**Six-axis collaborative robot arm, 5 kg class**

**Who needs it and why**
- Small machine shops want one arm to load lathes and mills beside people, without a fence.
- Coolant, chips and wash-down rule out loose cables and open joints.

**Performance**
- Payload 5 kg, with its centre up to 100 mm in front of the tool face.
- Reach 785 mm from the shoulder axis to the tool face.
- Repeatability 0.02 mm.
- Travel: at least ±300° at the base and the three wrist axes; at least 260° in all at shoulder and elbow.
- Speed: base and shoulder 180°/s, elbow 240°/s, wrist axes 270°/s, tool roll 500°/s.

**Fit**
- Arm mass 24 kg, so that two people can move it.
- Space on the pedestal: 200 mm wide, 290 mm long, sockets included, mating plugs not.
- Existing pedestals have four M8 threads: two 112 mm apart, 56 mm ahead of the base axis; two 140 mm apart, 40 mm behind it.
- Our grippers need four M5 threads and a 5 mm dowel hole on a 40 mm circle, a 58 mm pilot and a 12 mm centre bore.
- Our cabinet supplies 48 V and 1,100 W.
- Eight signal wires and a 6 mm air line must reach a point beyond the elbow, inside the arm.

**Environment and safety**
- IP67.
- ISO 10218-1. The arm must not drop when power fails, and a trapped person must be freed without drive power.

**Service and looks**
- Any joint's drive can be changed with hand tools.
- White with red accents.

**Business**
- 300 arms a year.
- Factory cost aim: 7,000 dollars an arm, without cabinet. Tooling must pay back within two years.

**Design reasoning**

**What the shoulder has to hold**

The worst static case is the arm stretched out level. The load gives 5 × 9.81 × 0.885 m = 43 N m about the shoulder. I estimate 12.5 kg of arm beyond that axis, centred about 0.4 m out, which adds 49 N m. So axis 2 holds about 93 N m. The elbow sees 5 × 9.81 × 0.555 = 27 N m from the load and about 17 from 7.7 kg of forearm and wrist, 44 in all.

Forearm roll is easy to underrate. If the wrist stands 130 mm aside, the load can lie √(130² + 235²) = 269 mm from the roll axis: 13 N m, plus about 3 for the wrist. Wrist pitch carries 5 × 9.81 × 0.235 = 11.5 N m from the load alone.

**Links side by side**

I split the reach into 330 mm of upper arm, 320 mm of forearm and 135 mm from the wrist axis to the tool face.

A forked elbow would keep both links in one plane. But 260° of travel brings them within 50° of folded, and two links 100 mm thick then touch 50 / sin 25° = 118 mm from the hinge. The fork would need a throat that deep, two cheeks and a second bearing. I carry each pitch joint on one side instead. The upper arm's middle runs about 195 mm beside the base axis. A second step the same way would put the forearm some 390 mm out, so the elbow steps back and the forearm lies over the base axis. The wrist steps out again by 130 mm.

Shoulder and elbow get 300° each. The elbow stops 30° short of folding on both sides, because the forearm shares the shoulder's plane. These limits are the controller's; there are no hard stops. A fault there could fold the forearm onto someone's hand, so a safety controller in the cabinet keeps a second, safety-rated watch. It compares the two code rings of each joint, and opens contactor and safety relay when an angle nears its limit too fast, or when the rings disagree or fall silent. That cuts the motors' torque as well as closing the brakes; the elbow's motor at its peak can overpower its brake. Each read head must number and check-sum its readings, and the boards pass them on unchanged, so that a faulty board can't pass off an old or false angle. At 270°/s the elbow turns 270 × 0.06 = 16° in the 60 ms that I allow for relay and brake, and more while it brakes, so the watch must trip ahead of the limit. How far ahead has to be measured at full load, and the arm isn't released before that.

**One drive, four sizes**

A motor beside the joint with a belt is cheap, but an 85 mm motor next to a 110 mm gear makes the shoulder at least 195 mm wide. Coaxial drives keep it near 150 mm and leave a hole through the middle for the harness. Each joint therefore gets a hollow strain wave gear with its own crossed roller bearing, a frameless motor, a spring-applied brake and two code rings.

| Axis | Gear | Static need | Gear rated | Motor at joint, 70% efficient |
|---|---|---|---|---|
| 1, 2 | size 25 | 93 N m on axis 2 | 108 | 2.4 × 101 × 0.7 = 170 |
| 3 | size 20 | 44 | 52 | 53 |
| 4, 5 | size 17 | 16 | 28 | 28 |
| 6 | size 14 | 5, load 100 mm off axis | 10 | 14 |

Axis 1 stands upright and holds no weight, but it swings the whole arm and shares axis 2's drive. One size smaller fails on axes 2 to 5: size 20 is rated 52 N m against 93, size 17 gives 28 against 44, and size 14 gives 10 against 16. At the shoulder, the gear's 160 N m peak leaves 67 N m to accelerate about 6.7 kg m², or 10 rad/s².

The flexspline is held and the circular spline turns, so the true ratios are 101 and 81. The brakes then hold 2 × 101 = 202 N m at the shoulder and 101 at the elbow, more than twice the static load. The absolute ring on each output has 19 bits; one count at full reach is 2π × 785 / 2¹⁹ = 0.009 mm. An encoder on the motor alone would miss the gear's wind-up.

The upper arm hangs on twelve M4 screws on a 77 mm circle. At 4.2 kN each and a friction of 0.15 they hold 12 × 4,200 × 0.15 × 0.0385 = 291 N m, against the 160 N m peak.

**Corners that open**

Those screws must be reached from inside the link. Each link is an elbow-shaped shell, so I cut its outer corner off on a slant and close it with a cover. The driver goes in through the opening, straight along the joint axis. The upper arm has two corners and two covers.

The forearm is the exception: its cover faces almost sideways, so no driver can come in along the roll axis. There I bolt a 6061 collar to the drive, push the forearm over it and fix it with eight radial M4 screws and a dowel. A rolled red band hides the screws.

The shells are A356, with walls of 3.5 to 4 mm and 5 mm in the base, where the draft of the box thins its sides to 3.7 mm near the top. Where the section is closed, strength doesn't set them: in the middle of the upper arm 160 N m gives about 160,000 / (π × 47² × 4) = 6 MPa. Pouring does. The corners cut open for the covers are weaker, and their stress and fatigue still have to be worked out.

Cost decides the process. There are twelve castings: base, five links, six covers. Milled from solid, the base alone starts as a block of nearly 19 kg. Twelve pressure dies would have to be paid back over 600 arms. Sand castings with machined seats need only patterns and core boxes. In return the shop must chill the heavy screw lugs, which are two to three times as thick as the walls that feed them. The four under the upper arm's upper cover get their chills in the core.

The red rings at base and wrist are turned separately and bonded on, so no casting needs two colours. Drive housings, caps and output flanges are turned 6061; rotor shafts and tool flange are 7075. Flat metal pieces are laser-cut 5052.

**Keeping water out and letting leads through**

Every output has a lip seal, bolted faces have O-rings, and covers sit on 0.5 mm silicone squeezed to 0.4. A leaking air tube could blow the seals out, so the connector plate carries a vent that opens at 0.2 bar.

Three 2.2 mm leads, a 3.5 mm user line and the 6 mm air tube pass the first four joints. The tightest tube there, in axis 4, is 12 mm clear inside its guard bushes. The leads fill about 49 of 113 mm². The tube turns with the slow output and keeps the leads off the motor shaft. Separate wiring from the cabinet would put fifteen phase wires through axis 1, with brake and encoder leads besides, so a power rail and a bus run from board to board. Each drive has its board on its end cap. Brackets tie the three thin leads on both sides of a joint, so that their twist stays between the ties.

Brakes and gate drivers hang on a separate safe rail. When it drops, the springs close all brakes. A button on the connector plate brings that rail back while it is held, with drive power off, so one axis at a time can be moved by hand. A level arm then sinks, damped only by the motor's shorted windings. How fast it sinks must be worked out before release, as it could press on the trapped person. In a mains failure the button alone would have nothing to draw on and a person would stay trapped, so each arm comes with a 48 V, 2 Ah battery for the cabinet's control supply. The boards take 10 W together and one brake another 10, and I allow 15 W for pendant and safety controller. At 35 W the battery's 96 Wh last over two hours. The coils of contactor and safety relay are fed ahead of the battery, or the brakes would stay open when the mains fail.

**Building it and taking it apart**

Each drive is built and run in on the bench, lowered into its link on a dowel, and screwed down from the output side. The lip seal goes in over the screws. Then the next link is bolted on through its open corner. The order runs from base to tool, with the harness threaded as the links go on; covers and connector plate close last. Service loops in the base let the plate come off with its leads attached. Changing a drive means taking off the link beyond it and fitting a new lip seal. In shoulder, elbow and wrist, the drive that the link carries stands in front of some of the link's own screws, so it has to come out first.

**Check against the brief**

- Payload: to be tested. Gears and motors carry it, as tabled, but each gear's bearing also takes the arm's weight as tilt, on axis 1 at least 93 N m; the supplier must confirm those ratings, and also the 108 N m, which is high for a size 25 gear.
- Reach: met, 330 + 320 + 135 = 785 mm.
- Repeatability: to be tested.
- Travel: met in the joints, ±360° against ±300° on axes 1, 4, 5 and 6, and 300° against 260° on 2 and 3; the harness's life at that twist is to be tested.
- Speed: drives are specified for 240, 210, 270, 375, 300 and 600°/s; to be tested under load. Axes 1 and 2 are in doubt before that: with 13 A for 2.4 N m, 48 V turns them at (48 / √6 × 3 × 13 / 2.4) / 101 = 3.15 rad/s or 181°/s at most, before losses, and 180 is needed. Their motors must get a faster winding, with its higher current checked against board and fuse.
- Mass: not shown. The pieces come to 23.7 kg and the leads to about 0.2, 23.9 in all against 24. A shoulder with 5 mm walls would add about 70 cm³, and a base with 6 mm walls and an 8 mm floor about 150; that is 220 × 2.7 = 590 g, and the arm would miss by 0.5 kg. Paint and gear grease aren't counted, and can use up the 0.1 kg that is left. They have to be added in before release, and metal must come off castings or drive housings if the sum passes 24 kg. The thinner walls are harder to pour, and the first arm must be weighed.
- Pedestal space: met, 180 mm wide of 200 and 259 mm long of 290, over the sockets.
- Pedestal bolts and gripper pattern: met, with 9 mm holes 112 mm apart 56 mm ahead of the axis and 140 mm apart 40 mm behind it, and with four M5 threads and a 5 mm hole on a 40 mm circle, a 58 mm pilot and a 12 mm bore. The gripper pattern isn't an ISO 9409-1 one, so standard tools need an adapter.
- Supply: lifting at 210°/s takes about 93 × 3.67 / 0.7 = 490 W of the 1,100 W; combined moves are to be tested.
- Signal wires and air: met, eight cores and a 6 mm tube inside the arm, with outlets on the forearm's back.
- IP67 and ISO 10218-1: to be tested, the stopping angles for the safety controller's watch included. Brakes and release button are there for the two named cases, and the battery feeds the button in a mains failure. Work beside people without a fence isn't shown: the motor currents sense a collision, but the forces on a person have to be measured against ISO/TS 15066, and the speed set by them.
- Drive change with hand tools: met by the layout.
- Colours: met.
- Cost: not costed. Sand castings, laser-cut sheet and repeated drives serve it. Quotes are needed to set pieces and assembly against the 7,000 dollars, and patterns and core boxes against two years' 600 arms.

Weak spots: two turns over so short a length are hard on the leads, so the harness is a wear part. The brake discs have 0.04 mm a side on their shafts. A 30 mm aluminium shaft that heats by 60 K before its disc does grows by 30 × 23 × 10⁻⁶ × 60 = 0.04 mm, which would use up all of 0.02 a side. The price is some play, under 0.01° each way at a braked joint. A disc that sticks can let the arm drop, so the fit still needs a trial, hot and cold. A push-in collet's grip on the air tube, under twist, is unproven. If the tube slips out, a gripper can drop its part, so both swivels clamp it under a nut.

design.py (build123d, millimetres) builds the pieces and their assembly, and ends with product, the parts list, where each made piece names the folder of its shop programs. Its other words: bodies: what moves as one, the first standing still; joins: how the copies of a body hold; joints: a tree, each at 0 in the pose drawn; couples: gears, screws, belts and cables; cables: drawn only; order: each copy with the way it comes from, and how far; show: about six seconds of the product at work; stands: false if it is held, hung or bolted down; mounted: what a wall, door or bench holds; yearly: how many are made in a year; spec: the ratings, loads, sizes and flows of such a product; drives: what moves each axis; tools: tool points with their payload. Part 1 of 3:

FILE: design.py
"""Six-axis collaborative arm: 5 kg, 785 mm reach, 24 kg. Six cast links with mitred covers, each carrying the hollow drive of the next axis."""
import functools
import math
from bisect import bisect
from collections import defaultdict, namedtuple
from itertools import accumulate

from build123d import *


# ---------------------------------------------------------------- skeleton and pose
SHOULDER_HEIGHT, UPPER_ARM, FOREARM, WRIST_OFFSET, WRIST = 262, 330, 320, 130, 135
LEAN_BACK, FOREARM_RISE, FLANGE_DIP, FLANGE_TURN = 45, 45, 38, 39
SEAM = 1  # gap between two links

# ---------------------------------------------------------------- screws
PITCH = {2: 0.4, 2.5: 0.45, 3: 0.5, 4: 0.7, 5: 0.8}
CLEAR = {2: 2.4, 2.5: 2.9, 3: 3.4, 4: 4.5}
HEAD = {2: 3.8, 2.5: 4.5, 3: 5.5, 4: 7}
KEY = {2: 1.5, 2.5: 2, 3: 2.5, 4: 3}
COUNTERBORE = {2: 4.3, 2.5: 5, 3: 6, 4: 7.5}
SUNK_HEAD, COUNTERSINK = 8.96, 9.6  # M4, ISO 10642
# All screws go in with medium threadlocker; those of the gears are class 12.9, drawn to 2.4 kN on M3 and 4.2 kN on M4; cover screws only until the gasket is squeezed
RUN_OUT = 3  # pitches of drilled hole under a blind thread
SLIP, GLUE, PRESS, EDGE = 0.04, 0.05, 0.02, 0.5  # play of a pilot and of a bonded seat; interference; lead-in chamfer
BEARING_FIT = {10: 0.01, 15: 0.01, 20: 0.01, 25: 0.01, 30: 0.014}  # interference of a ball bearing on its shaft, k5
LOOSE, SEAT_PLAY, FLOAT = 0.2, 0.06, 0.4  # play of a rim that is no pilot; oversize of a milled seat; end room of the front bearing
CORD, GLAND = 1.5, 2  # static O-rings lie in a chamfered corner, squeezed 14 to 22%

# ---------------------------------------------------------------- drives
HOLDING = (0, 90, 180, 270)  # four screws on each side keep a drive together; the others bolt it between two links
BRAKE_SCREWS, CAP_SCREWS = (75, 195, 315), (45, 135, 225, 315)
LEAD_ANGLE, SLOT_ANGLE, NOTCH = 15, 180, 6  # where the motor's leads leave, and those of brake and encoder; width of their notches
DOWEL, DOWEL_LENGTH = 3, 8  # clocks each drive in its seat, and each link on its output flange
HAT, SEAL_WIDTH, LEAD_HOLE = 3, 5, 5.5  # flexspline's flange, lip seal, way for the motor leads
INPUT_SEAL_WIDTH, LIP, PILOT = 4, 0.8, 1.5  # the seal between gear and motor; a lip that a seal or bearing stops on; height of a pilot
RING_W, RING_GAP, SET_SCREW, TUBE_BEARING_WIDTH = 5, 0.5, (2, 4), 4  # code rings, the air round them and their set screws
TUBE_WALL, TUBE_STEP, GUARD_WALL = 1.5, 0.5, 0.5  # cable tube, its shoulders and the bushes in its ends
GUARD_LENGTH, GUARD_PRESS = 10, 0.2  # of a bush, and its interference in the drawn bore of the tube (EN 754-7)
TUBE_SINK = 0.5  # the tube of drive 6 ends under the hub's face, on which the tool flange bears
READER_SCREWS, READER_GRIP = 12, 2.6  # pitch of the read head's screws, and the cap's floor under them

# ---------------------------------------------------------------- servo boards, seen from the side of their parts
BOARD_BORE, BOARD_T, BOARD_HOLE, BOARD_SLOT = 16, 1.6, 2.7, 7  # the slot lets a board slide off the harness
POST_PCD, POST_BOSS, BOARD_SCREWS, POSTS = 46, 6, (32, 280), (150, 210)  # two screws and two standoffs hold a board on its cap
THERMAL_PAD, PAD_GAP = 1.5, 1.2  # free and squeezed, between the bridge and the cap
# Keyed connectors: length, width, height of the socket and of the mated plug
CONNECTORS = {"Motor": (12, 5.2, 7, 14), "Power": (10.2, 5.2, 7, 14), "Bus": (8.2, 4.2, 4.1, 7.3), "Encoder": (10, 2.9, 4.2, 6), "Brake": (4, 2.9, 4.2, 6)}
PINS = {"Motor": (1.8, (-3.5, 0, 3.5)), "Power": (1.8, (-2.5, 2.5))}  # holes in the board, and their places along the connector
# A board: its diameter and the flat that the motor leads pass; outside and bore of the dome that it lies on; its thermal pad (x, y, width, length); sockets (x, y, angle)
Board = namedtuple("Board", "name d flat dome dome_bore pad sockets")
SENSOR_SOCKETS = {"Encoder": (-6.5, 13.3, 26), "Brake": (-14.25, 7, 180)}
SMALL_BOARD = Board("Servo board", 56, 24.5, 52, 41, (14.5, -2.5, 10, 15), {
    "Motor": (16.2, -16.8, 44), "Power in": (-14.4, -15.6, 236), "Power out": (-9.1, -19.2, 236), "Bus in": (-13.6, 18.8, 216), "Bus out": (-3.2, 23, 188), **SENSOR_SOCKETS})
LARGE_BOARD = Board("Large servo board", 72, 33, 64, 53, (18.5, -3, 12, 20), {
    "Motor": (19.5, -23.2, 40), "Power in": (-14.7, -25.2, 246), "Power out": (-8.9, -27.8, 246), "Bus in": (-14.5, 25.1, 210), "Bus out": (-3.5, 28.8, 187), **SENSOR_SOCKETS})
# The tie bracket stands on the standoffs. The leads that arrive are tied on its tongue, those that leave on its tab, so that no twist or pull reaches a plug.
LEAD_D, USER_D, AIR_D = 2.2, 3.5, 6  # power cores of 1.5 mm2 and the control lead; user line; air tube
POST, BRACKET_T, BRACKET_W, TAB_X, TAB_LENGTH, TONGUE_X = 20, 1, 3 * LEAD_D, -5, 13, -27.8
TIE_W, TIE_T, TIE_HEAD, TIE_STOP = 2.5, 1, (4.7, 3.6), 1.5  # a cable tie, and the ears that keep it on


class Drive:
    """One size of joint drive. Heights run along its axis from the seat in its link toward the output. All of it is."""

    def __init__(self, size, ratio, torque, gear, motor, bearing, hub, brake, input_seal, tube, board):
        self.size, self.ratio, (self.rated, self.peak), self.board = size, ratio, torque, board
        self.od, self.pcd, self.spline, self.out_pcd, self.screw, race, teeth = gear
        self.stator, stack, self.winding, self.air_gap, self.rotor_bore, self.motor_torque = motor
        self.stem, self.bearing, self.width = bearing
        self.wave_pcd, self.wave_screw, hub_web = hub
        self.brake, self.brake_pcd, brake_length, self.brake_torque = brake
        self.track, self.input_seal = input_seal
        self.tube, self.tube_bearing, self.shaft_bore = tube
        housing_holes, output_holes = (8, 8) if size == 14 else (12, 16)
        self.bolting, self.holding = [360 * k / housing_holes for k in range(housing_holes)], [angle + 180 / housing_holes for angle in HOLDING]
        self.out_bolting = [360 * k / output_holes for k in range(output_holes) if 4 * k % output_holes]
        self.seat_dowel, self.dowel_angle = 1.5 * 360 / housing_holes, 1.5 * 360 / output_holes
        # diameters
        self.pitch_d = round(size * 2.54, 1)
        self.sleeve = self.pcd - 2 * self.screw - 1
        self.flange, self.hub, self.seal = self.spline + 5, self.bearing + 8, self.od + 2
        self.seat, self.recess = self.od + SEAT_PLAY, self.flange + LOOSE
        self.shoulder, self.tail, self.across_flats = self.stem + 2, self.stem - 0.1, self.stem - 1.4
        self.cup, self.seal_plate, self.cap_pilot, self.cap_pcd = self.sleeve - 1, self.stator + 2, self.brake + 2, self.sleeve - 6
        self.ring, self.lead_r = self.stem + 9, self.brake / 2 - 3
        self.journal, self.tube_bore = self.tube + BEARING_FIT[self.tube], self.tube + 2 * (TUBE_STEP - TUBE_WALL)
        # gear side
        self.foot = 2 * self.screw
        self.race_top = self.foot + HAT + race
        self.wave_z = self.race_top + 1
        self.spline_top = self.wave_z + teeth
        self.seal_z = self.race_top + self.screw + 0.5
        self.rim = self.seal_z + SEAL_WIDTH + 0.5
        self.face = self.spline_top + 2 * self.screw + 1
        self.front_z = self.spline_top + 3
        self.tube_z = self.front_z + self.width + 1
        self.hub_top = self.front_z + self.width + hub_web
        self.tube_top = self.hub_top - (TUBE_SINK if size == 14 else 0)
        self.web, self.ledge = 2 * self.screw + 2, 3 * self.screw + 4  # of the links on both sides
        # motor side
        self.plate_z, self.plate_top = self.foot - 0.5, self.foot + 1.5
        self.coil_top = self.foot - 2
        self.stack_top = self.coil_top - (self.winding - stack) / 2
        self.stack_z = self.stack_top - stack
        self.floor = self.coil_top - self.winding - 1.5
        self.rear_z = self.floor - self.width
        self.back = self.rear_z - 1
        self.brake_z = self.back - brake_length
        # encoders and cap
        self.motor_ring_z, self.output_ring_z = (self.brake_z - k * (RING_GAP + RING_W) for k in (1, 2))
        self.shaft_end, self.cap_floor = self.motor_ring_z + 0.5, self.output_ring_z - RING_GAP
        self.tube_end = self.cap_floor - TUBE_BEARING_WIDTH
        self.cap_shoulder, self.cap_z = self.brake_z - 3, self.tube_end - LIP
        self.board_z = self.cap_z - PAD_GAP


# gear: outside, bolt circle, circular spline, its bolt circle, screws, bearing height, tooth length (hat-type catalogue sizes)
# motor: stator, stack, length over the windings, air gap diameter, rotor bore, N m; bearing: bore, outside, width
# hub: wave generator's bolt circle and screws, web of the output hub; brake: outside, bolt circle, length, N m
# input seal: track and outside; tube: its journals, the outside of its bearing, the rotor shaft's bore round it
# At 70% efficiency the motors give 170, 53, 28 and 14 N m at the joints; size 25 is rated by its gear. The brakes hold twice the static load.
D25 = Drive(25, 100, (108, 160), (110, 102, 85, 77, 4, 16, 10), (85, 23, 34, 63, 51, 2.4), (30, 42, 7), (42, 3, 6), (80, 68, 17, 2), (48, 55), (20, 27, 25), LARGE_BOARD)
D20 = Drive(20, 100, (52, 107), (90, 84, 70, 62, 3, 14, 8), (70, 10, 20, 51, 40, 0.75), (25, 37, 7), (34, 3, 6), (64, 56, 12, 1), (40, 47), (20, 27, 22), LARGE_BOARD)
D17 = Drive(17, 80, (28, 56), (80, 74, 60, 54, 3, 14, 7), (60, 10, 19, 43, 33, 0.5), (20, 32, 7), (27, 2.5, 6), (54, 46, 12, 0.6), (32, 39), (15, 21, 17), SMALL_BOARD)
D14 = Drive(14, 80, (10, 30), (70, 64, 50, 44, 3, 14, 6), (50, 8, 16, 35, 26, 0.25), (15, 24, 5), (22, 2, 13), (44, 37, 12, 0.3), (26, 32), (10, 15, 12), SMALL_BOARD)
SIZES = (D25, D20, D17, D14)

# ---------------------------------------------------------------- base
FOOT_D, WAIST_D, NECK_D, BASE_HEIGHT = 180, 147, 127, 166
BOX_W, BOX_BACK, BOX_R = 114, 143, 3
BOX_DRAFT = 1  # degrees on the box's sides
BASE_WALL, BASE_FLOOR = 5, 5
FLOOR_BOLTS = ((-56, -56), (56, -56), (-70, 40), (70, 40))  # four holes for M8
FLOOR_HOLE, RECESS_D, RECESS_FLOOR, RECESS_DRAFT = 9, 17, 10, 1.1
WINDOW, WINDOW_R, WINDOW_RIM = (84, 132), 10, 14  # behind the connector plate
PLATE, PLATE_T, PLATE_R, PLATE_THREAD_DEPTH = (108, 160), 4, 4, 8
PLATE_SCREWS = [(x, y) for x in (-48, 48) for y in (-73, 0, 73)] + [(0, -73), (0, 73)]
# Ports in the plate: place and thread. Each is drawn down on its own seal by a lock nut: width across flats, height
LOCK_NUTS = {20: (24, 3), 19: (22, 3), 16: (19, 2.8), 14: (17, 2.8)}
PORTS = {"Power socket": (-21, -22, 20, 1.5), "Bus socket": (21, -22, 20, 1.5), "User inlet": (-21, 26, 16, 1.5), "Air union": (21, 26, 14, 1),
         "Release button": (0, -48, 19, 1), "Relief vent": (0, 48, 16, 1.5)}
NAME_PLATE, NAME_PLATE_T, NAME_PLATE_AT, NAME_PLATE_THREAD = (70, 55), 1, (96, 124), 4  # on the box's right side; its lettering is left off
NAME_PLATE_SCREWS = [(x, y) for x in (-30.5, 30.5) for y in (-23, 23)]

# ---------------------------------------------------------------- rings, pads, plugs and marks
RING_WIDTH, RING_WALL, RING_LIP = 21, 2.5, 1.5
SHOULDER_D, FOREARM_D, WRIST_D = 128, 101, 82  # at the three red rings
PAD, PAD_W, PAD_DEPTH, PAD_THREAD = 26, 8, 11, 5  # two M3 holes for the user's cable clips
PLUG_BOSS, PLUG_SEAT, PLUG_HEAD, PLUG_GLAND, PLUG_THREAD, PLUG_PITCH = 25, 21, 19.5, 16.4, 16, 1.5
PLUG_SINK, PLUG_NECK, PLUG_LENGTH, PLUG_DEPTH = 1.5, 5.5, 10.5, 11
PLUG_RIM = 1.5  # the most that the skin stands over a flush plug's face
PLUG_GROOVE_Z, PLUG_GROOVE = -2.5, 2.5  # top and width of the O-ring's groove; a land under the head keeps the ring below the lead-in
LEAD_IN, LEAD_IN_ANGLE, LEAD_IN_R = 1.2, 20, 0.3  # at the mouth of a plug's gland (ISO 3601-2): length, degrees, radius on both edges; the ring goes in greased
PLUG_MOUTH = PLUG_GLAND + 2 * LEAD_IN * math.tan(math.radians(LEAD_IN_ANGLE))
PLUG_SLOT, PLUG_KEY, PLUG_O_RING = (11, 2, 1.5), 4, 14
MARK_W, MARK_LENGTH, MARK_R = 4, 6, 1  # zero marks: open slots on both sides of each seam, into which a 4 mm key is laid for mastering (a stepped one at axis 6)
MARK_FLOORS = {1: 59, 2: 61, 3: 49, 4: 47, 5: 43, 6: 37}  # their distance from each axis; those of axes 4 and 6 lie at the back
GASKET, GASKET_GAP = 0.5, 0.4  # free and squeezed
COVER_FLOOR, COVER_RECESS = 3, {3: 6.2, 4: 8}  # under and round the head of a cover screw
COVER_EDGE = 0.7  # least height of the forearm cover's rim
SPOT = 2  # depth of the spot face behind a link's web
HAUNCH = 6  # at 45 degrees inside the shoulder's neck

# ---------------------------------------------------------------- union at axis 4, under the second ring
# A collar is bolted on output 4. The forearm's sleeve goes over it against a shoulder, one dowel clocks it, and eight screws hold it from the side.
COLLAR_D, COLLAR_T, COLLAR_WELL, UNION_DOWEL_PCD = 88, 17, 62, 76
UNION_SCREWS, UNION_SCREW_Z, UNION_THREAD_DEPTH = [22.5 + 45 * k for k in range(8)], 10, 8
FOREARM_BORE, FOREARM_END = 70, 10
BAND_T, BAND_W, BAND_SEAM, BAND_GAP, BAND_SCREWS = 0.8, RING_WIDTH - 0.2, 180, 3, (171, 189)  # the ring is a band, open 3 degrees each side of the zero mark
SLEEVE_D = FOREARM_D - 2 * BAND_T
OUTLETS = {"User socket": (-8, -82, 16, 1.5), "Air union": (-8, -108, 14, 1)}  # on the forearm's back
OUTLET_FACE, OUTLET_BOSS = 51, 26

# ---------------------------------------------------------------- tool flange
TOOL_PILOT, TOOL_STEP, TOOL_PILOT_LENGTH, TOOL_LENGTH = 58, 70, 14, 28
TOOL_BORE, TOOL_BORE_DEPTH, TOOL_DOWEL = 12, 6, 5  # both H7
TOOL_PCD, TOOL_THREAD, TOOL_THREAD_DEPTH, TOOL_THREADS = 40, 5, 10, (45, 135, 225, 315)
TOOL_SCREW_PCD, TOOL_SCREW_SINK, TOOL_SCREWS = 24, 6.5, [45 + 60 * k for k in range(6)]
TOOL_MARK, TOOL_MARK_FLOOR = 225, 32

# ---------------------------------------------------------------- links
# A link is symmetric about its own XY plane, in which both of its axes lie. Its skin follows rows of
# (inner x, inner y, outer x, outer y, half width, fullness, shift of the widest line), fanned round the inside corner.
SHOULDER_ROWS = ((-64, -74, 64, -74, 64, 2, 0), (-64, -69, 67, -50, 66, 2, -0.03), (-64, -66, 71, 6, 71, 2.1, -0.1), (-66, -65, 72, 75, 74, 2.2, -0.15),
                 (-70, -64, 46, 108, 75, 2.2, -0.15), (-78, -64, -42, 113, 74, 2.1, -0.1), (-100, -64, -98, 105, 70, 2, -0.03), (-129, -64, -129, 64, 64, 2, 0))
UPPER_ARM_ROWS = ((130, 64, 130, -64, 64, 2, 0), (140, 64, 170, -66, 64, 2, 0), (149, 65, 223, -64, 63, 2, 0), (151, 72, 251, -29, 60, 2, 0),
                  (149, 95, 244, 49, 54, 2, 0), (147, 145, 242, 139, 52, 2, 0), (148, 200, 242, 226, 55, 2, -0.08), (150, 251, 250, 341, 60, 2.1, -0.25),
                  (147, 276, 254, 422, 61, 2.1, -0.32), (127, 280, 191, 437, 60, 2.1, -0.25), (99, 279, 123, 429, 57, 2, -0.1), (73, 278, 73, 382, 52, 2, 0))
ELBOW_ROWS = ((-50.5, -120, 50.5, -120, 50.5, 2, 0), (-51, -105, 70, -102, 51, 2, 0), (-52, -80, 78, -70, 54, 2, -0.05), (-52, -62, 75, 6, 58, 2.1, -0.12),
              (-54, -56, 74, 64, 58, 2.1, -0.15), (-58, -53, 15, 63, 58, 2.1, -0.12), (-65, -52, -37, 56, 55, 2, -0.03), (-72, -52, -72, 52, 52, 2, 0))
FOREARM_ROWS = ((-50.5, -178, 50.5, -178, 50.5, 2, 0), (-50, -140, 50, -140, 50, 2, 0), (-50, -90, 50, -72, 50, 2, 0), (-50, -60, 52, -7, 50, 2, 0),
                (-51, -49, 41, 37, 49, 2, 0), (-55, -46, 0, 51, 48, 2, 0), (-62, -46, -38, 53, 47, 2, 0), (-71, -46, -71, 46, 46, 2, 0))
WRIST_ROWS = ((-41, -85, 41, -85, 41, 2, 0), (-41, -72, 42, -61, 43, 2, 0), (-42, -58, 45, -21, 45, 2, 0), (-43, -50, 41, 26, 46, 2, 0),
              (-47, -47, 10, 51, 47, 2, 0), (-52, -46, -28, 50, 46, 2, 0), (-58, -46, -58, 46, 46, 2, 0))

# A cover's joint face: angle of its normal, distance from the origin; screw size; screws (along, across, way to the wall), mirrored across.
# The joint faces lie square to the screws
Cover = namedtuple("Cover", "name angle offset screw screws")
SHOULDER_COVER = Cover("Shoulder", 48, 6, 4, ((-74, 0, 180), (-16, 64.5, 100), (64, 64, 75), (128, 0, 0)))
LOWER_COVER = Cover("Lower arm", -32, 170, 3, ((38, 0, 180), (56, 40.5, 130), (126, 51.5, 70), (175, 0, 0)))
UPPER_COVER = Cover("Upper arm", 48, 360, 3, ((4, 0, 180), (69, 56.5, 100), (139.5, 53, 75), (192, 0, 0)))
ELBOW_COVER = Cover("Elbow", 37, -3, 3, ((-110, 0, 180), (-65.5, 44, 110), (5.5, 54, 80), (63, 0, 0)))
FOREARM_COVER = Cover("Forearm", 17, 29.5, 3, ((-42, 15.5, 110), (9.5, 27.5, 65), (26, 0, 0)))
WRIST_COVER = Cover("Wrist", 45, 3, 3, ((-50, 0, 180), (-12, 39, 100), (57, 0, 0)))


class Link:
    """A cast link. It is bolted on the output of the drive `on` at `mount`, and seats the next drive at `mouth`, facing along `seat`.
     A plug is (x, y, z of its face)."""

    def __init__(self, name, rows, wall, on, mount, drive, mouth, covers, marks, pads=(), plug=None, pocket=False, turned_round=False):
        self.name, self.rows, self.wall, self.covers, self.pads, self.plug, self.pocket = name, rows, wall, covers, pads, plug, pocket
        self.on, self.drive = on, drive
        self.mount_mark, self.mouth_mark = ((MARK_FLOORS[axis], angle) for axis, angle in marks)
        end, inward, self.mount_d = mount
        rim, outward, outer_side, self.mouth_d = mouth
        self.end = Plane(end, x_dir=(0, 0, 1), z_dir=inward)
        self.mount = self.end.offset(on.face - on.rim - SEAM if on else COLLAR_T)
        self.mouth = Plane(rim, x_dir=outer_side, z_dir=outward).offset(-drive.rim)
        self.seat = Plane(self.mouth.location * Rot(0, 0, 180 * turned_round))


SHOULDER = Link("Shoulder", SHOULDER_ROWS, 4, D25, ((0, BASE_HEIGHT + SEAM - SHOULDER_HEIGHT, 0), (0, 1, 0), SHOULDER_D),
                D25, ((-129, 0, 0), (-1, 0, 0), (0, 1, 0), 128), [SHOULDER_COVER], ((1, 0), (2, 270)), [(-102, 6.5, 71.5, 90)], (-82, 27, 75), True)
ARM = Link("Upper arm", UPPER_ARM_ROWS, 4, D25, ((130, 0, 0), (1, 0, 0), 128), D20, ((73, UPPER_ARM, 0), (-1, 0, 0), (0, 1, 0), 104),
           [LOWER_COVER, UPPER_COVER], ((2, 180), (3, 270)), [(196.5, 151.5, 56.5, 0), (88.5, 331.5, 58, 90)], (110, 357, -59), True)
ELBOW = Link("Elbow", ELBOW_ROWS, 3.5, D20, ((-72, 0, 0), (1, 0, 0), 104),
             D17, ((0, -120, 0), (0, -1, 0), (1, 0, 0), FOREARM_D), [ELBOW_COVER], ((3, 90), (4, 90)), [(2, -95, 55, 0)], (20, -77, -57), True)
FORE = Link("Forearm", FOREARM_ROWS, 3.5, None, ((0, -178 - RING_WIDTH, 0), (0, 1, 0), FOREARM_D),
            D17, ((-71, 0, 0), (-1, 0, 0), (0, 1, 0), 92), [FOREARM_COVER], ((4, BAND_SEAM), (5, 0)), [(2, -30, 52, 0)], (-8, 0, 48))
HAND = Link("Wrist", WRIST_ROWS, 3.6, D17, ((-58, 0, 0), (1, 0, 0), 92), D14, ((0, -85 - RING_WIDTH + RING_LIP, 0), (0, -1, 0), (1, 0, 0), WRIST_D),
            [WRIST_COVER], ((5, 180), (6, TOOL_MARK)), turned_round=True)  # so that the leads reach drive 6 in a loop
LINKS = (SHOULDER, ARM, ELBOW, FORE, HAND)
BASE_MOUTH = Plane((0, 0, BASE_HEIGHT - D25.rim), x_dir=(0, -1, 0), z_dir=(0, 0, 1))
BASE_REAR = Plane((0, BOX_BACK, BASE_HEIGHT / 2), x_dir=(-1, 0, 0), z_dir=(0, 1, 0))
BOX_SIDE = Plane((BOX_W / 2, NAME_PLATE_AT[0], BASE_HEIGHT / 2), x_dir=(0, 1, 0), z_dir=Vector(1, 0, math.tan(math.radians(BOX_DRAFT))))
NAME_PLATE_SEAT = Plane(BOX_SIDE.location * Pos(0, NAME_PLATE_AT[1] - BASE_HEIGHT / 2))
TOOL_FACE = WRIST + HAND.mouth.origin.Y  # above the seat of drive 6
UNION_Z = D17.rim + SEAM  # above the seat of drive 4

UP, DOWN = (Align.CENTER, Align.CENTER, Align.MIN), (Align.CENTER, Align.CENTER, Align.MAX)


# ================================================================ features that many pieces share
def polar(radius, angle, z=0):
    return Vector(radius * math.cos(math.radians(angle)), radius * math.sin(math.radians(angle)), z)


def circle_of(pcd, angles, z=0):
    return [polar(pcd / 2, angle, z) for angle in angles]


def chamfered(profile):
    """The corners (radius, height) of a turned profile; a third number is the chamfer on that corner."""
    points = []
    for before, corner, after in zip(profile[-1:] + profile, profile, profile[1:] + profile[:1]):
        here = Vector(corner[:2])
        cut = [here + (Vector(other[:2]) - here).normalized() * corner[2] for other in (before, after)] if len(corner) > 2 else [here]
        points += [(p.X, p.Y) for p in cut]
    return points


def turned(profile, at=Plane.XY, mode=Mode.ADD):
    """Revolves a profile about the z axis of `at`."""
    with BuildSketch(Plane(at.origin, x_dir=at.x_dir, z_dir=-at.y_dir)) as outline:
        Polygon(*chamfered(profile), align=None)
    return revolve(outline.sketch, Axis(at.origin, at.z_dir), mode=mode)


def bored(d, depth, places, at=Plane.XY):
    """Plain holes that go down from the given places."""
    with Locations(at), Locations(*places):
        Cylinder(d / 2, depth, align=DOWN, mode=Mode.SUBTRACT)


def tapped(d, depth, places, at=Plane.XY):
    """Blind threads, with the tap drill's run-out under them."""
    bored(d, depth, places, at)
    bored(d - PITCH[d], depth + RUN_OUT * PITCH[d], places, at)


def flipped(plane):
    return Plane(plane.origin, x_dir=plane.x_dir, z_dir=-plane.z_dir)


def radial(d, angles, z, at=Plane.XY):
    """Planes that look out of a round face."""
    return [Plane(at.location * Plane(polar(d / 2, angle, z), x_dir=(0, 0, 1), z_dir=polar(1, angle)).location) for angle in angles]


def zero_mark(floor, angle, at, length=MARK_LENGTH):
    with BuildSketch(at) as slot:
        with Locations(polar(floor + 6, angle)):
            RectangleRounded(12, MARK_W, MARK_R, rotation=angle)
    extrude(slot.sketch, amount=-length, mode=Mode.SUBTRACT)


def seat_profile(d):
    """The stepped bore that takes a drive: seal, gear, motor sleeve."""
    sleeve = d.sleeve / 2 + 0.2
    return [(0, -d.ledge - 1), (sleeve, -d.ledge - 1), (sleeve, 0), (d.seat / 2, 0), (d.seat / 2, d.seal_z), (d.seal / 2, d.seal_z),
            (d.seal / 2, d.rim - EDGE), (d.seal / 2 + EDGE + 1, d.rim + 1), (0, d.rim + 1)]


def drive_seat(d, at):
    turned(seat_profile(d), at, Mode.SUBTRACT)
    tapped(d.screw, 2 * d.screw + 2, circle_of(d.pcd, d.bolting), at)
    bored(DOWEL + SLIP, DOWEL_LENGTH / 2 + 1, circle_of(d.pcd, [d.seat_dowel]), at)


def spot_d(d):
    return d.out_pcd + HEAD[d.screw] + 1.5


def mount_profile(d):
    """Recess for an output flange, pilot for its hub and spot face for the screw heads."""
    end = d.rim + SEAM - d.face
    return [(0, end - 1), (d.recess / 2 + EDGE + 1, end - 1), (d.recess / 2, end + EDGE), (d.recess / 2, 0), (d.hub / 2 + EDGE, 0), (d.hub / 2, EDGE), (d.hub / 2, d.web),
            (spot_d(d) / 2, d.web), (spot_d(d) / 2, d.web + SPOT + 1), (0, d.web + SPOT + 1)]


# ================================================================ skins
def on_spline(rows, t):
    """The row at t (0 to 1) of the cubic B-spline that the given rows steer."""
    spans = len(rows) - 3
    knots, k = [0, 0, 0, *range(spans + 1), spans, spans, spans], min(int(t * spans), spans - 1)
    near = list(rows[k:k + 4])
    for level in (1, 2, 3):
        for j in range(3, level - 1, -1):
            f = (t * spans - knots[j + k]) / (knots[j + k + 4 - level] - knots[j + k])
            near[j] = [a + (b - a) * f for a, b in zip(near[j - 1], near[j])]
    return near[3]


def section(xi, yi, xo, yo, half, full, shift):
    """The closed outline through the outer and the inner point, in four quarters."""
    middle, across, side = Vector(xi + xo, yi + yo) / 2, Vector(xo - xi, yo - yi) / 2, Vector(0, 0, half)
    steps, points = 5, []
    for k in range(4 * steps + 1):
        way = polar(1, 90 * k / steps)
        way /= (abs(way.X) ** full + abs(way.Y) ** full) ** (1 / full)
        points.append(middle + across * (way.X + shift * (1 - way.X ** 2)) + side * way.Y)
    ways = [way * (math.pi / 2 / steps) for way in (side, -across, -side, across, side)]
    return Wire([Edge.make_spline(points[k * steps:(k + 1) * steps + 1], ways[k:k + 2], parameters=list(range(steps + 1)), scale=False) for k in range(4)])


def inset(rows, wall):
    """The rows of the room inside a wall."""
    result = []
    for k, row in enumerate(rows):
        before, after, points = rows[max(k - 1, 0)], rows[min(k + 1, len(rows) - 1)], []
        across = (Vector(row[2:4]) - Vector(row[0:2])).normalized()
        for i, way in ((0, 1), (2, -1)):
            along = (Vector(after[i:i + 2]) - Vector(before[i:i + 2])).normalized()
            point = Vector(row[i:i + 2]) + across * way * 1.08 * wall / max(abs(across.cross(along).Z), 0.65)
            points += [point.X, point.Y]
        result.append((*points, row[4] - wall, *row[5:]))
    return result


@functools.cache
def skin(rows, wall=0):
    """A link's outer body, or with a wall the room inside it."""
    rows = inset(rows, wall) if wall else rows
    fine = [on_spline(rows, k / 1000) for k in range(1001)]
    run = [0, *accumulate(math.dist(a[:4], b[:4]) for a, b in zip(fine, fine[1:]))]
    count = round(run[-1] / 12)  # even steps, or the loft would ripple
    return Solid.make_loft([section(*fine[bisect(run, run[-1] * k / count - 1e-6)]) for k in range(count + 1)])


def joint_face(cover):
    return Plane(polar(cover.offset, cover.angle), x_dir=polar(1, cover.angle + 90), z_dir=polar(1, cover.angle))


def cover_screws(cover):
    return [(u, side * v, side * way) for u, v, way in cover.screws for side in ((1, -1) if v else (1,))]


def screw_places(cover, z=0):
    return [Vector(u, v, z) for u, v, _ in cover_screws(cover)]


def to_the_wall(cover, width, reach):
    """A slot from each screw outward."""
    with BuildSketch(mode=Mode.PRIVATE) as slots:
        for u, v, way in cover_screws(cover):
            with Locations(Vector(u, v) + polar(reach / 2, way)):
                SlotCenterToCenter(reach, width, rotation=way) if reach else Circle(width / 2)
    return slots.sketch


def lug_outline(cover, wall=1.5):
    return to_the_wall(cover, 2 * (cover.screw + wall), 24)


def teardrops(cover):
    """The recesses are open to the side, and run out of a cover's slopes; the forearm's cover is flat enough for round ones."""
    return to_the_wall(cover, COVER_RECESS[cover.screw], 0 if cover is FOREARM_COVER else 12)


def side_plane(x, y, z, angle=0):
    """The face of a pad or boss, looking out of the link's side."""
    return Plane((x, y, z), x_dir=polar(1, angle), z_dir=(0, 0, math.copysign(1, z)))


def pad_planes(link):
    return [side_plane(x, y, side * z, angle) for x, y, z, angle in link.pads for side in (1, -1)]


def outlet_planes():
    return {name: side_plane(x, y, -OUTLET_FACE) for name, (x, y, *_) in OUTLETS.items()}


def side_bosses(link):
    """Everything that stands out of a link's sides: its face, the length between its end centres, and its width."""
    bosses = [(plane, PAD, PAD_W) for plane in pad_planes(link)]
    if link.plug and link is not FORE:  # the forearm's plug lies flush
        bosses.append((side_plane(*link.plug), 0, PLUG_BOSS))
    if link is FORE:
        (x, y0, *_), (_, y1, *_) = OUTLETS.values()
        bosses.append((side_plane(x, (y0 + y1) / 2, -OUTLET_FACE, 90), abs(y1 - y0), OUTLET_BOSS))
    return bosses


def boss(plane, length, width, depth, taper, mode=Mode.ADD):
    with BuildSketch(plane) as outline:
        SlotCenterToCenter(length, width) if length else Circle(width / 2)
    extrude(outline.sketch, amount=-depth, taper=taper, mode=mode)


def ring_spigot(link):
    """The neck that carries a red ring: its plane, diameter and length."""
    if link is SHOULDER:
        return link.end, SHOULDER_D - 1 - 2 * RING_WALL - LOOSE, RING_WIDTH
    if link is FORE:
        return link.end, SLEEVE_D, RING_WIDTH
    if link is HAND:
        return flipped(link.mouth.offset(link.drive.rim)), WRIST_D - 2 * RING_WALL - LOOSE, RING_WIDTH - RING_LIP


@functools.cache
def outside(link):
    """A link and its covers as one solid body."""
    with BuildPart() as body:
        add(skin(link.rows))
        for plane, length, width in side_bosses(link):
            boss(plane, length, width, 13, -3)
        if ring_spigot(link):
            plane, d, length = ring_spigot(link)
            turned([(0, 0), (d / 2, 0, EDGE), (d / 2, length), (0, length)], plane)
    return body.part


def collar(d, at, pocket):
    """The solid end of a link that a drive is seated in; a pocket lightens its bulging side."""
    r = d.od / 2 + 12
    with BuildPart(mode=Mode.PRIVATE) as block:
        with BuildSketch(at.offset(-d.ledge)):
            Circle(r)
            Polygon(polar(r, 135), polar(r, 225), polar(r, 225) + polar(120, -45), (120, 0), polar(r, 135) + polar(120, 45), align=None)
            Rectangle(80, 2 * r, align=(Align.MIN, Align.CENTER))
        extrude(amount=d.ledge + d.rim + 5)
        if pocket:
            with BuildSketch(at.offset(-d.ledge)):
                Polygon((0, 0), polar(150, -38), polar(150, 38), align=None)
                Circle(d.od / 2 + 6, mode=Mode.SUBTRACT)
            extrude(amount=d.ledge + d.rim - 23, mode=Mode.SUBTRACT)
    return block.part


@functools.cache
def room(link, lug_top=1):
    """The cored hollow of a link."""
    with BuildPart() as hollow:
        add(skin(link.rows, link.wall))
        add(collar(link.drive, link.mouth, link.pocket), mode=Mode.SUBTRACT)
        with Locations(link.mount.offset(link.on.web + SPOT + 0.2 if link.on else FOREARM_END)):
            Cylinder(75, 40, align=DOWN, mode=Mode.SUBTRACT)
        if link is SHOULDER:  # a haunch leads the wall past the step of the ring's spigot
            r = SHOULDER_D / 2 - link.wall
            turned([(r - HAUNCH, RING_WIDTH), (r + HAUNCH, RING_WIDTH), (r + HAUNCH, RING_WIDTH + 2 * HAUNCH)], link.end, Mode.SUBTRACT)
        for cover in link.covers:
            depth = 3 * cover.screw + 0.5
            with BuildPart(mode=Mode.SUBTRACT):
                extrude(joint_face(cover).offset(-depth) * lug_outline(cover), amount=depth + lug_top, dir=joint_face(cover).z_dir)
                with Locations(link.mouth.offset(link.drive.board_z - BOARD_T - 1)):  # the lugs keep clear of the board's edge
                    Cylinder(link.drive.board.d / 2 + 1, 8, align=UP, mode=Mode.SUBTRACT)
        for plane, length, width in side_bosses(link):
            boss(plane, length, width + 3, PAD_DEPTH, 0, Mode.SUBTRACT)
        if link is FORE:
            boss(side_plane(*link.plug), 0, PLUG_BOSS + 3, PLUG_DEPTH, 0, Mode.SUBTRACT)
        elif link.plug:  # a well leads from the plug past the drive's ledge
            x, y, z = link.plug
            way = -link.mouth.z_dir
            boss(side_plane(x + 7 * way.X, y + 7 * way.Y, z, 90 * way.Y).offset(-PLUG_DEPTH + 0.2), 14, PLUG_THREAD + 2, 6, 0)
    return hollow.part


def beyond(plane):
    """All that lies above a joint face."""
    return plane * Solid.make_box(500, 300, 200).moved(Pos(-200, -150, 0))


def plug_seat(plane):
    """The seat for a plug's head, the lead-in and gland for its O-ring, and its thread."""
    seat, mouth, gland, thread, end = PLUG_SEAT / 2, PLUG_MOUTH / 2, PLUG_GLAND / 2, PLUG_THREAD / 2, -PLUG_DEPTH - 1
    lead_in = [(mouth, -PLUG_SINK), (gland, -PLUG_SINK - LEAD_IN)]
    with BuildSketch(Plane(plane.origin, x_dir=plane.x_dir, z_dir=-plane.y_dir)) as outline:
        Polygon((0, PLUG_RIM), (seat, PLUG_RIM), (seat, -PLUG_SINK), *lead_in, (gland, -PLUG_NECK), (thread, -PLUG_NECK), (thread, end), (0, end), align=None)
        fillet([outline.vertices().sort_by_distance(corner)[0] for corner in lead_in], LEAD_IN_R)
    revolve(outline.sketch, Axis(plane.origin, plane.z_dir), mode=Mode.SUBTRACT)


def forearm_sleeve():
    """The seat for the collar of drive 4, with the holes for its screws, its dowel and the band's screws."""
    seat, bore, top, wall = COLLAR_D / 2, FOREARM_BORE / 2, COLLAR_T + FOREARM_END + 1, (SLEEVE_D - COLLAR_D) / 2
    turned([(0, 0), (seat + 2 * EDGE, 0), (seat, 2 * EDGE), (seat, COLLAR_T), (bore, COLLAR_T), (bore, top), (0, top)], FORE.end, Mode.SUBTRACT)
    bored(DOWEL + SLIP, DOWEL_LENGTH / 2 + 1, circle_of(UNION_DOWEL_PCD, [0]), flipped(FORE.mount))
    hole, sink = CLEAR[4] / 2, COUNTERSINK / 2
    for plane in radial(SLEEVE_D, UNION_SCREWS, UNION_SCREW_Z, FORE.end):
        turned([(0, 1), (sink + 1, 1), (hole, hole - sink), (hole, -wall - 1), (0, -wall - 1)], plane, Mode.SUBTRACT)
    for plane in radial(SLEEVE_D, BAND_SCREWS, BAND_W / 2, FORE.end):
        bored(3, wall + 2, [(0, 0, 1)], plane)


@functools.cache
def housing(link):
    with BuildPart() as casting:
        add(outside(link))
        add(room(link), mode=Mode.SUBTRACT)
        for cover in link.covers:
            add(beyond(joint_face(cover)), mode=Mode.SUBTRACT)
            tapped(cover.screw, 2 * cover.screw, screw_places(cover), joint_face(cover))
        drive_seat(link.drive, link.seat)
        if link.on:
            turned(mount_profile(link.on), link.mount, Mode.SUBTRACT)
            bored(CLEAR[link.on.screw], link.on.web, circle_of(link.on.out_pcd, link.on.out_bolting, link.on.web), link.mount)
            bored(DOWEL + SLIP, link.on.web, circle_of(link.on.out_pcd, [link.on.dowel_angle], link.on.web), link.mount)
        else:
            forearm_sleeve()
            for name, plane in outlet_planes().items():
                bored(OUTLETS[name][2], PAD_DEPTH + 1, [(0, 0, 0)], plane)
        for plane in pad_planes(link):
            tapped(3, PAD_THREAD, circle_of(PAD, (0, 180)), plane)
        if link.plug:
            plug_seat(side_plane(*link.plug))
        zero_mark(*link.mouth_mark, link.seat.offset(link.drive.rim))
        zero_mark(*link.mount_mark, flipped(link.end))
    return casting.part


@functools.cache
def dome(link, cover, wall=0):
    """The body of a cover, or with a wall the room under it; its joint face lies on z = 0."""
    with BuildPart() as body:
        add(skin(link.rows, wall).moved(joint_face(cover).offset(GASKET_GAP).location.inverse()))
        add(beyond(Plane.XY), mode=Mode.INTERSECT)
        if cover is FOREARM_COVER and not wall:  # it would run out to a knife edge
            split(bisect_by=Plane.XY.offset(COVER_EDGE))
            extrude(body.faces().filter_by(Plane.XY).sort_by(Axis.Z)[0], amount=COVER_EDGE, dir=(0, 0, -1))
        if wall:
            extrude(Pos(0, 0, -1) * lug_outline(cover, 1.5 if cover is FOREARM_COVER else 3.3), amount=70, dir=(0, 0, 1), taper=-2, mode=Mode.SUBTRACT)
    return body.part


@functools.cache
def cover_shell(link, cover):
    with BuildPart() as shell:
        add(dome(link, cover))
        add(dome(link, cover, link.wall), mode=Mode.SUBTRACT)
        bored(CLEAR[cover.screw], COVER_FLOOR, screw_places(cover, COVER_FLOOR))
        extrude(Pos(0, 0, COVER_FLOOR) * teardrops(cover), amount=60, dir=(0, 0, 1), mode=Mode.SUBTRACT)
    return shell.part


def cover_gasket(link, cover):
    with BuildPart() as gasket:
        extrude(cover_shell(link, cover).faces().filter_by(Plane.XY).sort_by(Axis.Z)[0], amount=GASKET, dir=(0, 0, 1))
    return gasket.part


# ================================================================ castings
def cone(wall, z0):
    """The base's hollow-sided cone, from z0 up."""
    with BuildSketch(Plane.XZ) as outline:
        with BuildLine():
            side = ThreePointArc((FOOT_D / 2 - wall, 0), (WAIST_D / 2 - wall, BASE_HEIGHT / 2), (NECK_D / 2 - wall, BASE_HEIGHT))
            Polyline(side @ 1, (0, BASE_HEIGHT), (0, 0), side @ 0)
        make_face()
        if z0:
            Rectangle(2 * FOOT_D, 2 * z0, mode=Mode.SUBTRACT)
    revolve(outline.sketch, Axis.Z)


@functools.cache
def base_outside():
    with BuildPart() as body:
        with BuildSketch(BASE_REAR) as back:
            Trapezoid(BOX_W + BASE_HEIGHT * math.tan(math.radians(BOX_DRAFT)), BASE_HEIGHT, 90 - BOX_DRAFT)
            fillet(back.vertices().group_by(Axis.Y)[-1], BOX_R)
        extrude(amount=-BOX_BACK)
        cone(0, 0)
    return body.part


@functools.cache
def base_room():
    with BuildPart() as hollow:
        with BuildSketch(BASE_REAR.offset(-WINDOW_RIM)):
            RectangleRounded(BOX_W - 2 * BASE_WALL, BASE_HEIGHT - 2 * BASE_FLOOR, 6)
        extrude(amount=-(BOX_BACK - WINDOW_RIM - 20))
        cone(BASE_WALL, BASE_FLOOR)
        with BuildSketch(Plane.XY.offset(BASE_MOUTH.origin.Z - D25.ledge)):
            Circle(NECK_D / 2 - 1)
            with Locations((0, -30)):
                Rectangle(FOOT_D, 150)
        extrude(amount=100, mode=Mode.SUBTRACT)
        with Locations(*FLOOR_BOLTS):
            Cylinder(RECESS_D / 2 + BASE_WALL + 1, BASE_HEIGHT, align=UP, mode=Mode.SUBTRACT)  # the recesses' draft takes up to 2 mm of this wall
        bored(8, BASE_WALL + 3.5, NAME_PLATE_SCREWS, NAME_PLATE_SEAT)  # bosses that keep the name plate's threads blind
        with BuildSketch(BASE_REAR):
            RectangleRounded(*WINDOW, WINDOW_R)
        extrude(amount=-WINDOW_RIM - 1)
    return hollow.part


def bolt_recesses():
    with BuildSketch(mode=Mode.PRIVATE) as slots:
        for bolt in map(Vector, FLOOR_BOLTS):
            SlotCenterPoint(bolt + bolt.normalized() * RECESS_D / 2, bolt, RECESS_D)
    return slots.sketch


def make_base():
    with BuildPart() as base:
        add(base_outside())
        add(base_room(), mode=Mode.SUBTRACT)
        drive_seat(D25, BASE_MOUTH)
        extrude(Pos(0, 0, RECESS_FLOOR) * bolt_recesses(), amount=BASE_HEIGHT - RECESS_FLOOR, dir=(0, 0, 1), taper=-RECESS_DRAFT, mode=Mode.SUBTRACT)
        bored(FLOOR_HOLE, RECESS_FLOOR, [(x, y, RECESS_FLOOR) for x, y in FLOOR_BOLTS])
        tapped(4, PLATE_THREAD_DEPTH, PLATE_SCREWS, BASE_REAR)
        tapped(2.5, NAME_PLATE_THREAD, NAME_PLATE_SCREWS, NAME_PLATE_SEAT)
        zero_mark(*SHOULDER.mount_mark, BASE_MOUTH.offset(D25.rim))
    return base.part


def make_shoulder():
    return housing(SHOULDER)


def make_upper_arm():
    return housing(ARM)


def make_elbow():
    return housing(ELBOW)


def make_forearm():
    return housing(FORE)


def make_wrist():
    return housing(HAND)


def make_shoulder_cover():
    return cover_shell(SHOULDER, SHOULDER_COVER)


def make_shoulder_gasket():
    return cover_gasket(SHOULDER, SHOULDER_COVER)


def make_lower_arm_cover():
    return cover_shell(ARM, LOWER_COVER)


def make_lower_arm_gasket():
    return cover_gasket(ARM, LOWER_COVER)


def make_upper_arm_cover():
    return cover_shell(ARM, UPPER_COVER)


def make_upper_arm_gasket():
    return cover_gasket(ARM, UPPER_COVER)


def make_elbow_cover():
    return cover_shell(ELBOW, ELBOW_COVER)


def make_elbow_gasket():
    return cover_gasket(ELBOW, ELBOW_COVER)


def make_forearm_cover():
    return cover_shell(FORE, FOREARM_COVER)


def make_forearm_gasket():
    return cover_gasket(FORE, FOREARM_COVER)


def make_wrist_cover():
    return cover_shell(HAND, WRIST_COVER)


def make_wrist_gasket():
    return cover_gasket(HAND, WRIST_COVER)


# ================================================================ turned pieces of a drive
CAP_THREAD, WAVE_THREAD = 6, 6  # depth of the threads for cap and board, and for the wave generator


def housing_profile(d):
    """The rim on its back centres the brake inside and the cap outside."""
    cup, flange, stator, seat = d.cup / 2, (d.od - LOOSE) / 2, (d.stator + GLUE) / 2, (d.bearing + PRESS) / 2
    spigot, plate, brake, cap = (d.sleeve - SLIP) / 2, d.seal_plate / 2, (d.brake + SLIP) / 2, (d.cap_pilot - SLIP) / 2
    return [(seat - 2, d.back), (brake, d.back), (brake, d.back - PILOT, 0.3), (cap, d.back - PILOT, 0.3), (cap, d.back), (cup, d.back, 0.3), (cup, 0),
            (flange, 0, EDGE), (flange, d.foot, EDGE), (spigot, d.foot), (spigot, d.foot + 2, EDGE), (plate, d.foot + 2, EDGE), (plate, d.plate_z),
            (stator, d.plate_z, 0.3), (stator, d.stack_z), (stator - 1.5, d.stack_z), (stator - 1.5, d.floor), (seat, d.floor, EDGE), (seat, d.rear_z), (seat - 2, d.rear_z)]


def motor_housing(d):
    with BuildPart() as cup:
        turned(housing_profile(d))
        bored(CLEAR[d.screw], d.foot, circle_of(d.pcd, d.bolting, d.foot))
        bored(d.screw, d.foot, circle_of(d.pcd, d.holding, d.foot))
        bored(DOWEL - PRESS, DOWEL_LENGTH / 2, circle_of(d.pcd, [d.seat_dowel], DOWEL_LENGTH / 2))
        bored(3, d.floor - d.back, circle_of(d.brake_pcd, BRAKE_SCREWS, d.floor))
        bored(LEAD_HOLE, d.floor - d.back, [polar(d.lead_r, LEAD_ANGLE, d.floor)])
        tapped(2.5, CAP_THREAD, circle_of(d.cap_pcd, [-angle for angle in CAP_SCREWS]), flipped(Plane.XY.offset(d.back)))
    return cup.part


def seal_plate_profile(d):
    """The wall between gear and motor. It carries the seal that keeps the grease in the gear."""
    rim, hub, seal, floor = (d.seal_plate - GLUE) / 2, d.air_gap / 2, d.input_seal / 2, d.plate_top - INPUT_SEAL_WIDTH
    return [(seal - 1, floor - LIP), (hub, floor - LIP, 0.3), (hub, d.plate_z), (rim, d.plate_z, 0.3), (rim, d.plate_top), (seal, d.plate_top, 0.3), (seal, floor), (seal - 1, floor)]

def shaft_profile(d):
    """The seal's track runs on up to the wave generator, so that the seal slides on from that end."""
    bore, stem, step, seat, rotor_top = d.shaft_bore / 2, (d.stem + BEARING_FIT[d.stem]) / 2, (d.shoulder - SLIP) / 2, (d.rotor_bore - GLUE) / 2, d.stack_top + 2
    tail, flange, track, top = (d.tail - SLIP) / 2, d.rotor_bore / 2 + 1.5, d.track / 2, d.front_z + d.width
    return [(bore, d.shaft_end), (tail, d.shaft_end, 0.3), (tail, d.back), (stem, d.back), (stem, d.floor), (step, d.floor), (step, d.stack_z - 2),
            (seat, d.stack_z - 2, EDGE), (seat, rotor_top), (flange, rotor_top), (flange, rotor_top + 1), (track, rotor_top + 1), (track, d.wave_z, EDGE),
            (step, d.wave_z), (step, d.front_z, 0.3), (stem, d.front_z), (stem, top, EDGE), (bore, top, EDGE)]


def rotor_shaft(d):
    with BuildPart() as shaft:
        turned(shaft_profile(d))
        tapped(d.wave_screw, WAVE_THREAD, circle_of(d.wave_pcd, HOLDING, d.wave_z))
        with Locations(*circle_of(d.across_flats - SLIP + 4, (90, 270), d.back)):  # two flats drive the brake disc
            Box(d.stem, 4, d.back - d.shaft_end, align=DOWN, mode=Mode.SUBTRACT)
    return shaft.part


def flange_profile(d):
    skirt, hub, tube, seat = d.wave_z + 0.5, (d.hub - SLIP) / 2, (d.tube + GLUE) / 2, (d.bearing + PRESS) / 2
    heads, top = math.ceil((d.wave_pcd + HEAD[d.wave_screw]) / 2 + 0.5), d.front_z + d.width
    return [(d.spline / 2, skirt, EDGE), (d.flange / 2, skirt, EDGE), (d.flange / 2, d.face, GLAND), (hub, d.face), (hub, d.hub_top, EDGE), (tube, d.hub_top, EDGE),
            (tube, d.tube_z), (seat - 2, d.tube_z), (seat - 2, top + FLOAT), (seat, top + FLOAT), (seat, d.front_z, EDGE), (heads, d.front_z), (heads, d.spline_top), (d.spline / 2, d.spline_top)]


def sunk_screws(d):
    """The tool flange has screws of its own, so drive 6 sinks all of its output screws."""
    return [*HOLDING, *d.out_bolting] if d is D14 else HOLDING


def output_flange(d):
    with BuildPart() as flange:
        turned(flange_profile(d))
        bored(CLEAR[d.screw], d.face - d.spline_top, circle_of(d.out_pcd, [*HOLDING, *d.out_bolting], d.face))
        bored(COUNTERBORE[d.screw], d.screw + 1, circle_of(d.out_pcd, sunk_screws(d), d.face))
        bored(DOWEL - PRESS, DOWEL_LENGTH / 2, circle_of(d.out_pcd, [d.dowel_angle], d.face))
        if d is D14:
            tapped(4, 8, circle_of(TOOL_SCREW_PCD, TOOL_SCREWS, d.hub_top))
    return flange.part


def tube_profile(d):
    """The tube turns with the output and keeps the harness off the rotor shaft. It is bonded in the output flange against one shoulder,
    carries the output's code ring against the other, and runs in a bearing right behind that ring."""
    bore, journal, body, ring = d.tube_bore / 2, d.journal / 2, d.tube / 2 + TUBE_STEP, d.output_ring_z + RING_W
    return [(bore, d.tube_end), (journal, d.tube_end, 0.3), (journal, ring), (body, ring), (body, d.tube_z), (journal, d.tube_z), (journal, d.tube_top, 0.3), (bore, d.tube_top)]


def cap_profile(d):
    """The cap covers brake and encoders. It carries the tube's bearing and the read head, and leads the board's heat into the motor housing."""
    cup, pilot, dome, bore, seat = d.cup / 2, d.cap_pilot / 2, d.board.dome / 2, d.board.dome_bore / 2, (d.tube_bearing + PRESS) / 2
    return [(seat - 1, d.cap_z), (dome, d.cap_z), (dome, d.cap_shoulder), (cup, d.cap_shoulder, 0.3), (cup, d.back, 0.3), (pilot, d.back, 0.3), (pilot, d.brake_z - 0.5),
            (bore, d.brake_z - 0.5), (bore, d.cap_floor), (seat, d.cap_floor, 0.3), (seat, d.tube_end), (seat - 1, d.tube_end)]


def cap_notches(d):
    """Ways for the leads: the angle of each, and the radius of its round end's centre."""
    return (LEAD_ANGLE, max(d.lead_r, d.board.dome_bore / 2 + 2)), (SLOT_ANGLE, d.ring / 2 + 4.5)


def reader_holes(d, z):
    return [polar(d.ring / 2 + 3, SLOT_ANGLE, z) + polar(side * READER_SCREWS / 2, SLOT_ANGLE + 90) for side in (-1, 1)]


def end_cap(d):
    back, depth = flipped(Plane.XY.offset(d.cap_z)), d.cap_shoulder - d.cap_z
    with BuildPart() as cap:
        turned(cap_profile(d))
        with Locations(back), Locations(*circle_of(POST_PCD, BOARD_SCREWS + POSTS)):  # the board lies on four bosses
            Cylinder(POST_BOSS / 2, PAD_GAP, align=UP)
        tapped(2.5, CAP_THREAD, circle_of(POST_PCD, BOARD_SCREWS + POSTS, PAD_GAP), back)
        bored(CLEAR[2.5], d.back - d.cap_shoulder, circle_of(d.cap_pcd, CAP_SCREWS, d.back))
        bored(COUNTERBORE[2.5], depth, circle_of(d.cap_pcd, CAP_SCREWS, d.cap_shoulder))
        bored(CLEAR[2], READER_GRIP, reader_holes(d, d.cap_floor))
        bored(COUNTERBORE[2], d.cap_floor - READER_GRIP - d.cap_z, reader_holes(d, d.cap_floor - READER_GRIP))
        with BuildSketch(Plane.XY.offset(d.brake_z)):
            for angle, radius in cap_notches(d):
                SlotCenterPoint(polar(radius + 20, angle), polar(radius, angle), NOTCH)
        extrude(amount=d.cap_z - d.brake_z, mode=Mode.SUBTRACT)
    return cap.part


def lathed(profile):
    with BuildPart() as piece:
        turned(profile)
    return piece.part


def make_motor_housing_25():
    return motor_housing(D25)


def make_motor_housing_20():
    return motor_housing(D20)


def make_motor_housing_17():
    return motor_housing(D17)


def make_motor_housing_14():
    return motor_housing(D14)


def make_rotor_shaft_25():
    return rotor_shaft(D25)


def make_rotor_shaft_20():
    return rotor_shaft(D20)


def make_rotor_shaft_17():
    return rotor_shaft(D17)


def make_rotor_shaft_14():
    return rotor_shaft(D14)


def make_output_flange_25():
    return output_flange(D25)


def make_output_flange_20():
    return output_flange(D20)


def make_output_flange_17():
    return output_flange(D17)


def make_output_flange_14():
    return output_flange(D14)


def make_cable_tube_25():
    return lathed(tube_profile(D25))


def make_cable_tube_20():
    return lathed(tube_profile(D20))


def make_cable_tube_17():
    return lathed(tube_profile(D17))


def make_cable_tube_14():
    return lathed(tube_profile(D14))


def make_seal_plate_25():
    return lathed(seal_plate_profile(D25))


def make_seal_plate_20():
    return lathed(seal_plate_profile(D20))


def make_seal_plate_17():
    return lathed(seal_plate_profile(D17))


def make_seal_plate_14():
    return lathed(seal_plate_profile(D14))


def make_end_cap_25():
    return end_cap(D25)


def make_end_cap_20():
    return end_cap(D20)


def make_end_cap_17():
    return end_cap(D17)


def make_end_cap_14():
    return end_cap(D14)


def socket_place(board, name):
    x, y, angle = board.sockets[name]
    return Pos(x, y, BOARD_T) * Rot(0, 0, angle)


def servo_board(size):
    with BuildPart() as board:
        with BuildSketch():
            Circle(size.d / 2)
            Circle(BOARD_BORE / 2, mode=Mode.SUBTRACT)
            with Locations((size.flat, 0)):
                Rectangle(size.d, size.d, align=(Align.MIN, Align.CENTER), mode=Mode.SUBTRACT)
            Rectangle(size.d, BOARD_SLOT, rotation=SLOT_ANGLE, align=(Align.MIN, Align.CENTER), mode=Mode.SUBTRACT)
            with Locations(*circle_of(POST_PCD, BOARD_SCREWS + POSTS)):
                Circle(BOARD_HOLE / 2, mode=Mode.SUBTRACT)
        extrude(amount=BOARD_T)
        for name in size.sockets:
            if name.split()[0] in PINS:
                hole, places = PINS[name.split()[0]]
                bored(hole, BOARD_T, [(x, 0, 0) for x in places], Plane(socket_place(size, name)))
    return board.part


def make_servo_board():
    return servo_board(SMALL_BOARD)


def make_large_servo_board():
    return servo_board(LARGE_BOARD)


BEND_X, TIE_INSET = TAB_X - 2 * BRACKET_T, TIE_STOP + TIE_W / 2 + 0.3  # where the tab's bend begins; the middle of a tie, from the end of tongue or tab


def bracket_arm(root, end):
    """A strip along x, with ears at its end."""
    Polygon(*[(x, side * y) for side in (1, -1) for x, y in ((root, BRACKET_W / 2), (end - math.copysign(TIE_STOP, end - root), BRACKET_W / 2),
            (end - math.copysign(TIE_STOP, end - root), BRACKET_W / 2 + TIE_STOP), (end, BRACKET_W / 2 + TIE_STOP))[::side if end < root else -side]], align=None)


def bracket_top():
    """The bridge between the standoffs, with the tongue."""
    left, right = circle_of(POST_PCD, POSTS)
    SlotCenterPoint((left + right) / 2, left, POST_BOSS)
    bracket_arm(BEND_X, TONGUE_X)
    with Locations(left, right):
        Circle(CLEAR[2.5] / 2, mode=Mode.SUBTRACT)


def make_tie_bracket():
    with BuildPart() as bracket:
        with BuildSketch():
            bracket_top()
        extrude(amount=BRACKET_T)
        revolve(bracket.faces().sort_by(Axis.X)[-1], Axis((BEND_X, 0, -BRACKET_T), (0, 1, 0)), 90)
        with BuildSketch(Plane((TAB_X - BRACKET_T, 0, 0), x_dir=(0, 0, -1), z_dir=(1, 0, 0))):
            bracket_arm(BRACKET_T, TAB_LENGTH)
        extrude(amount=BRACKET_T)
    return bracket.part


# ================================================================ rings, union, tool flange, plugs and plate
BASE_RING = [((SHOULDER_D - 1) / 2 - RING_WALL, 0, 0.3), (NECK_D / 2, 0, 0.3), (SHOULDER_D / 2, RING_WIDTH), ((SHOULDER_D - 1) / 2 - RING_WALL, RING_WIDTH, EDGE)]
WRIST_RING = [(WRIST_D / 2 - RING_WALL, 0, EDGE), (WRIST_D / 2, 0), (WRIST_D / 2, RING_WIDTH, 0.3), (D14.seal / 2 + EDGE, RING_WIDTH),
              (D14.seal / 2 + EDGE, RING_WIDTH - RING_LIP), (WRIST_D / 2 - RING_WALL, RING_WIDTH - RING_LIP)]
COLLAR_TOP = UNION_Z + COLLAR_T
UNION_COLLAR = [(D17.hub / 2, D17.face, EDGE), (D17.recess / 2, D17.face), (D17.recess / 2, UNION_Z, EDGE), ((COLLAR_D - SLIP) / 2, UNION_Z, EDGE),
                ((COLLAR_D - SLIP) / 2, COLLAR_TOP, GLAND), (COLLAR_WELL / 2, COLLAR_TOP, EDGE), (COLLAR_WELL / 2, D17.face + D17.web), (D17.hub / 2, D17.face + D17.web, EDGE)]
TOOL_STEP_Z, TOOL_BACK = TOOL_FACE - TOOL_PILOT_LENGTH, TOOL_FACE - TOOL_LENGTH
TOOL_FLOOR = D14.face + 0.1  # clear of the output flange, as the tool flange bears on the hub under its screws
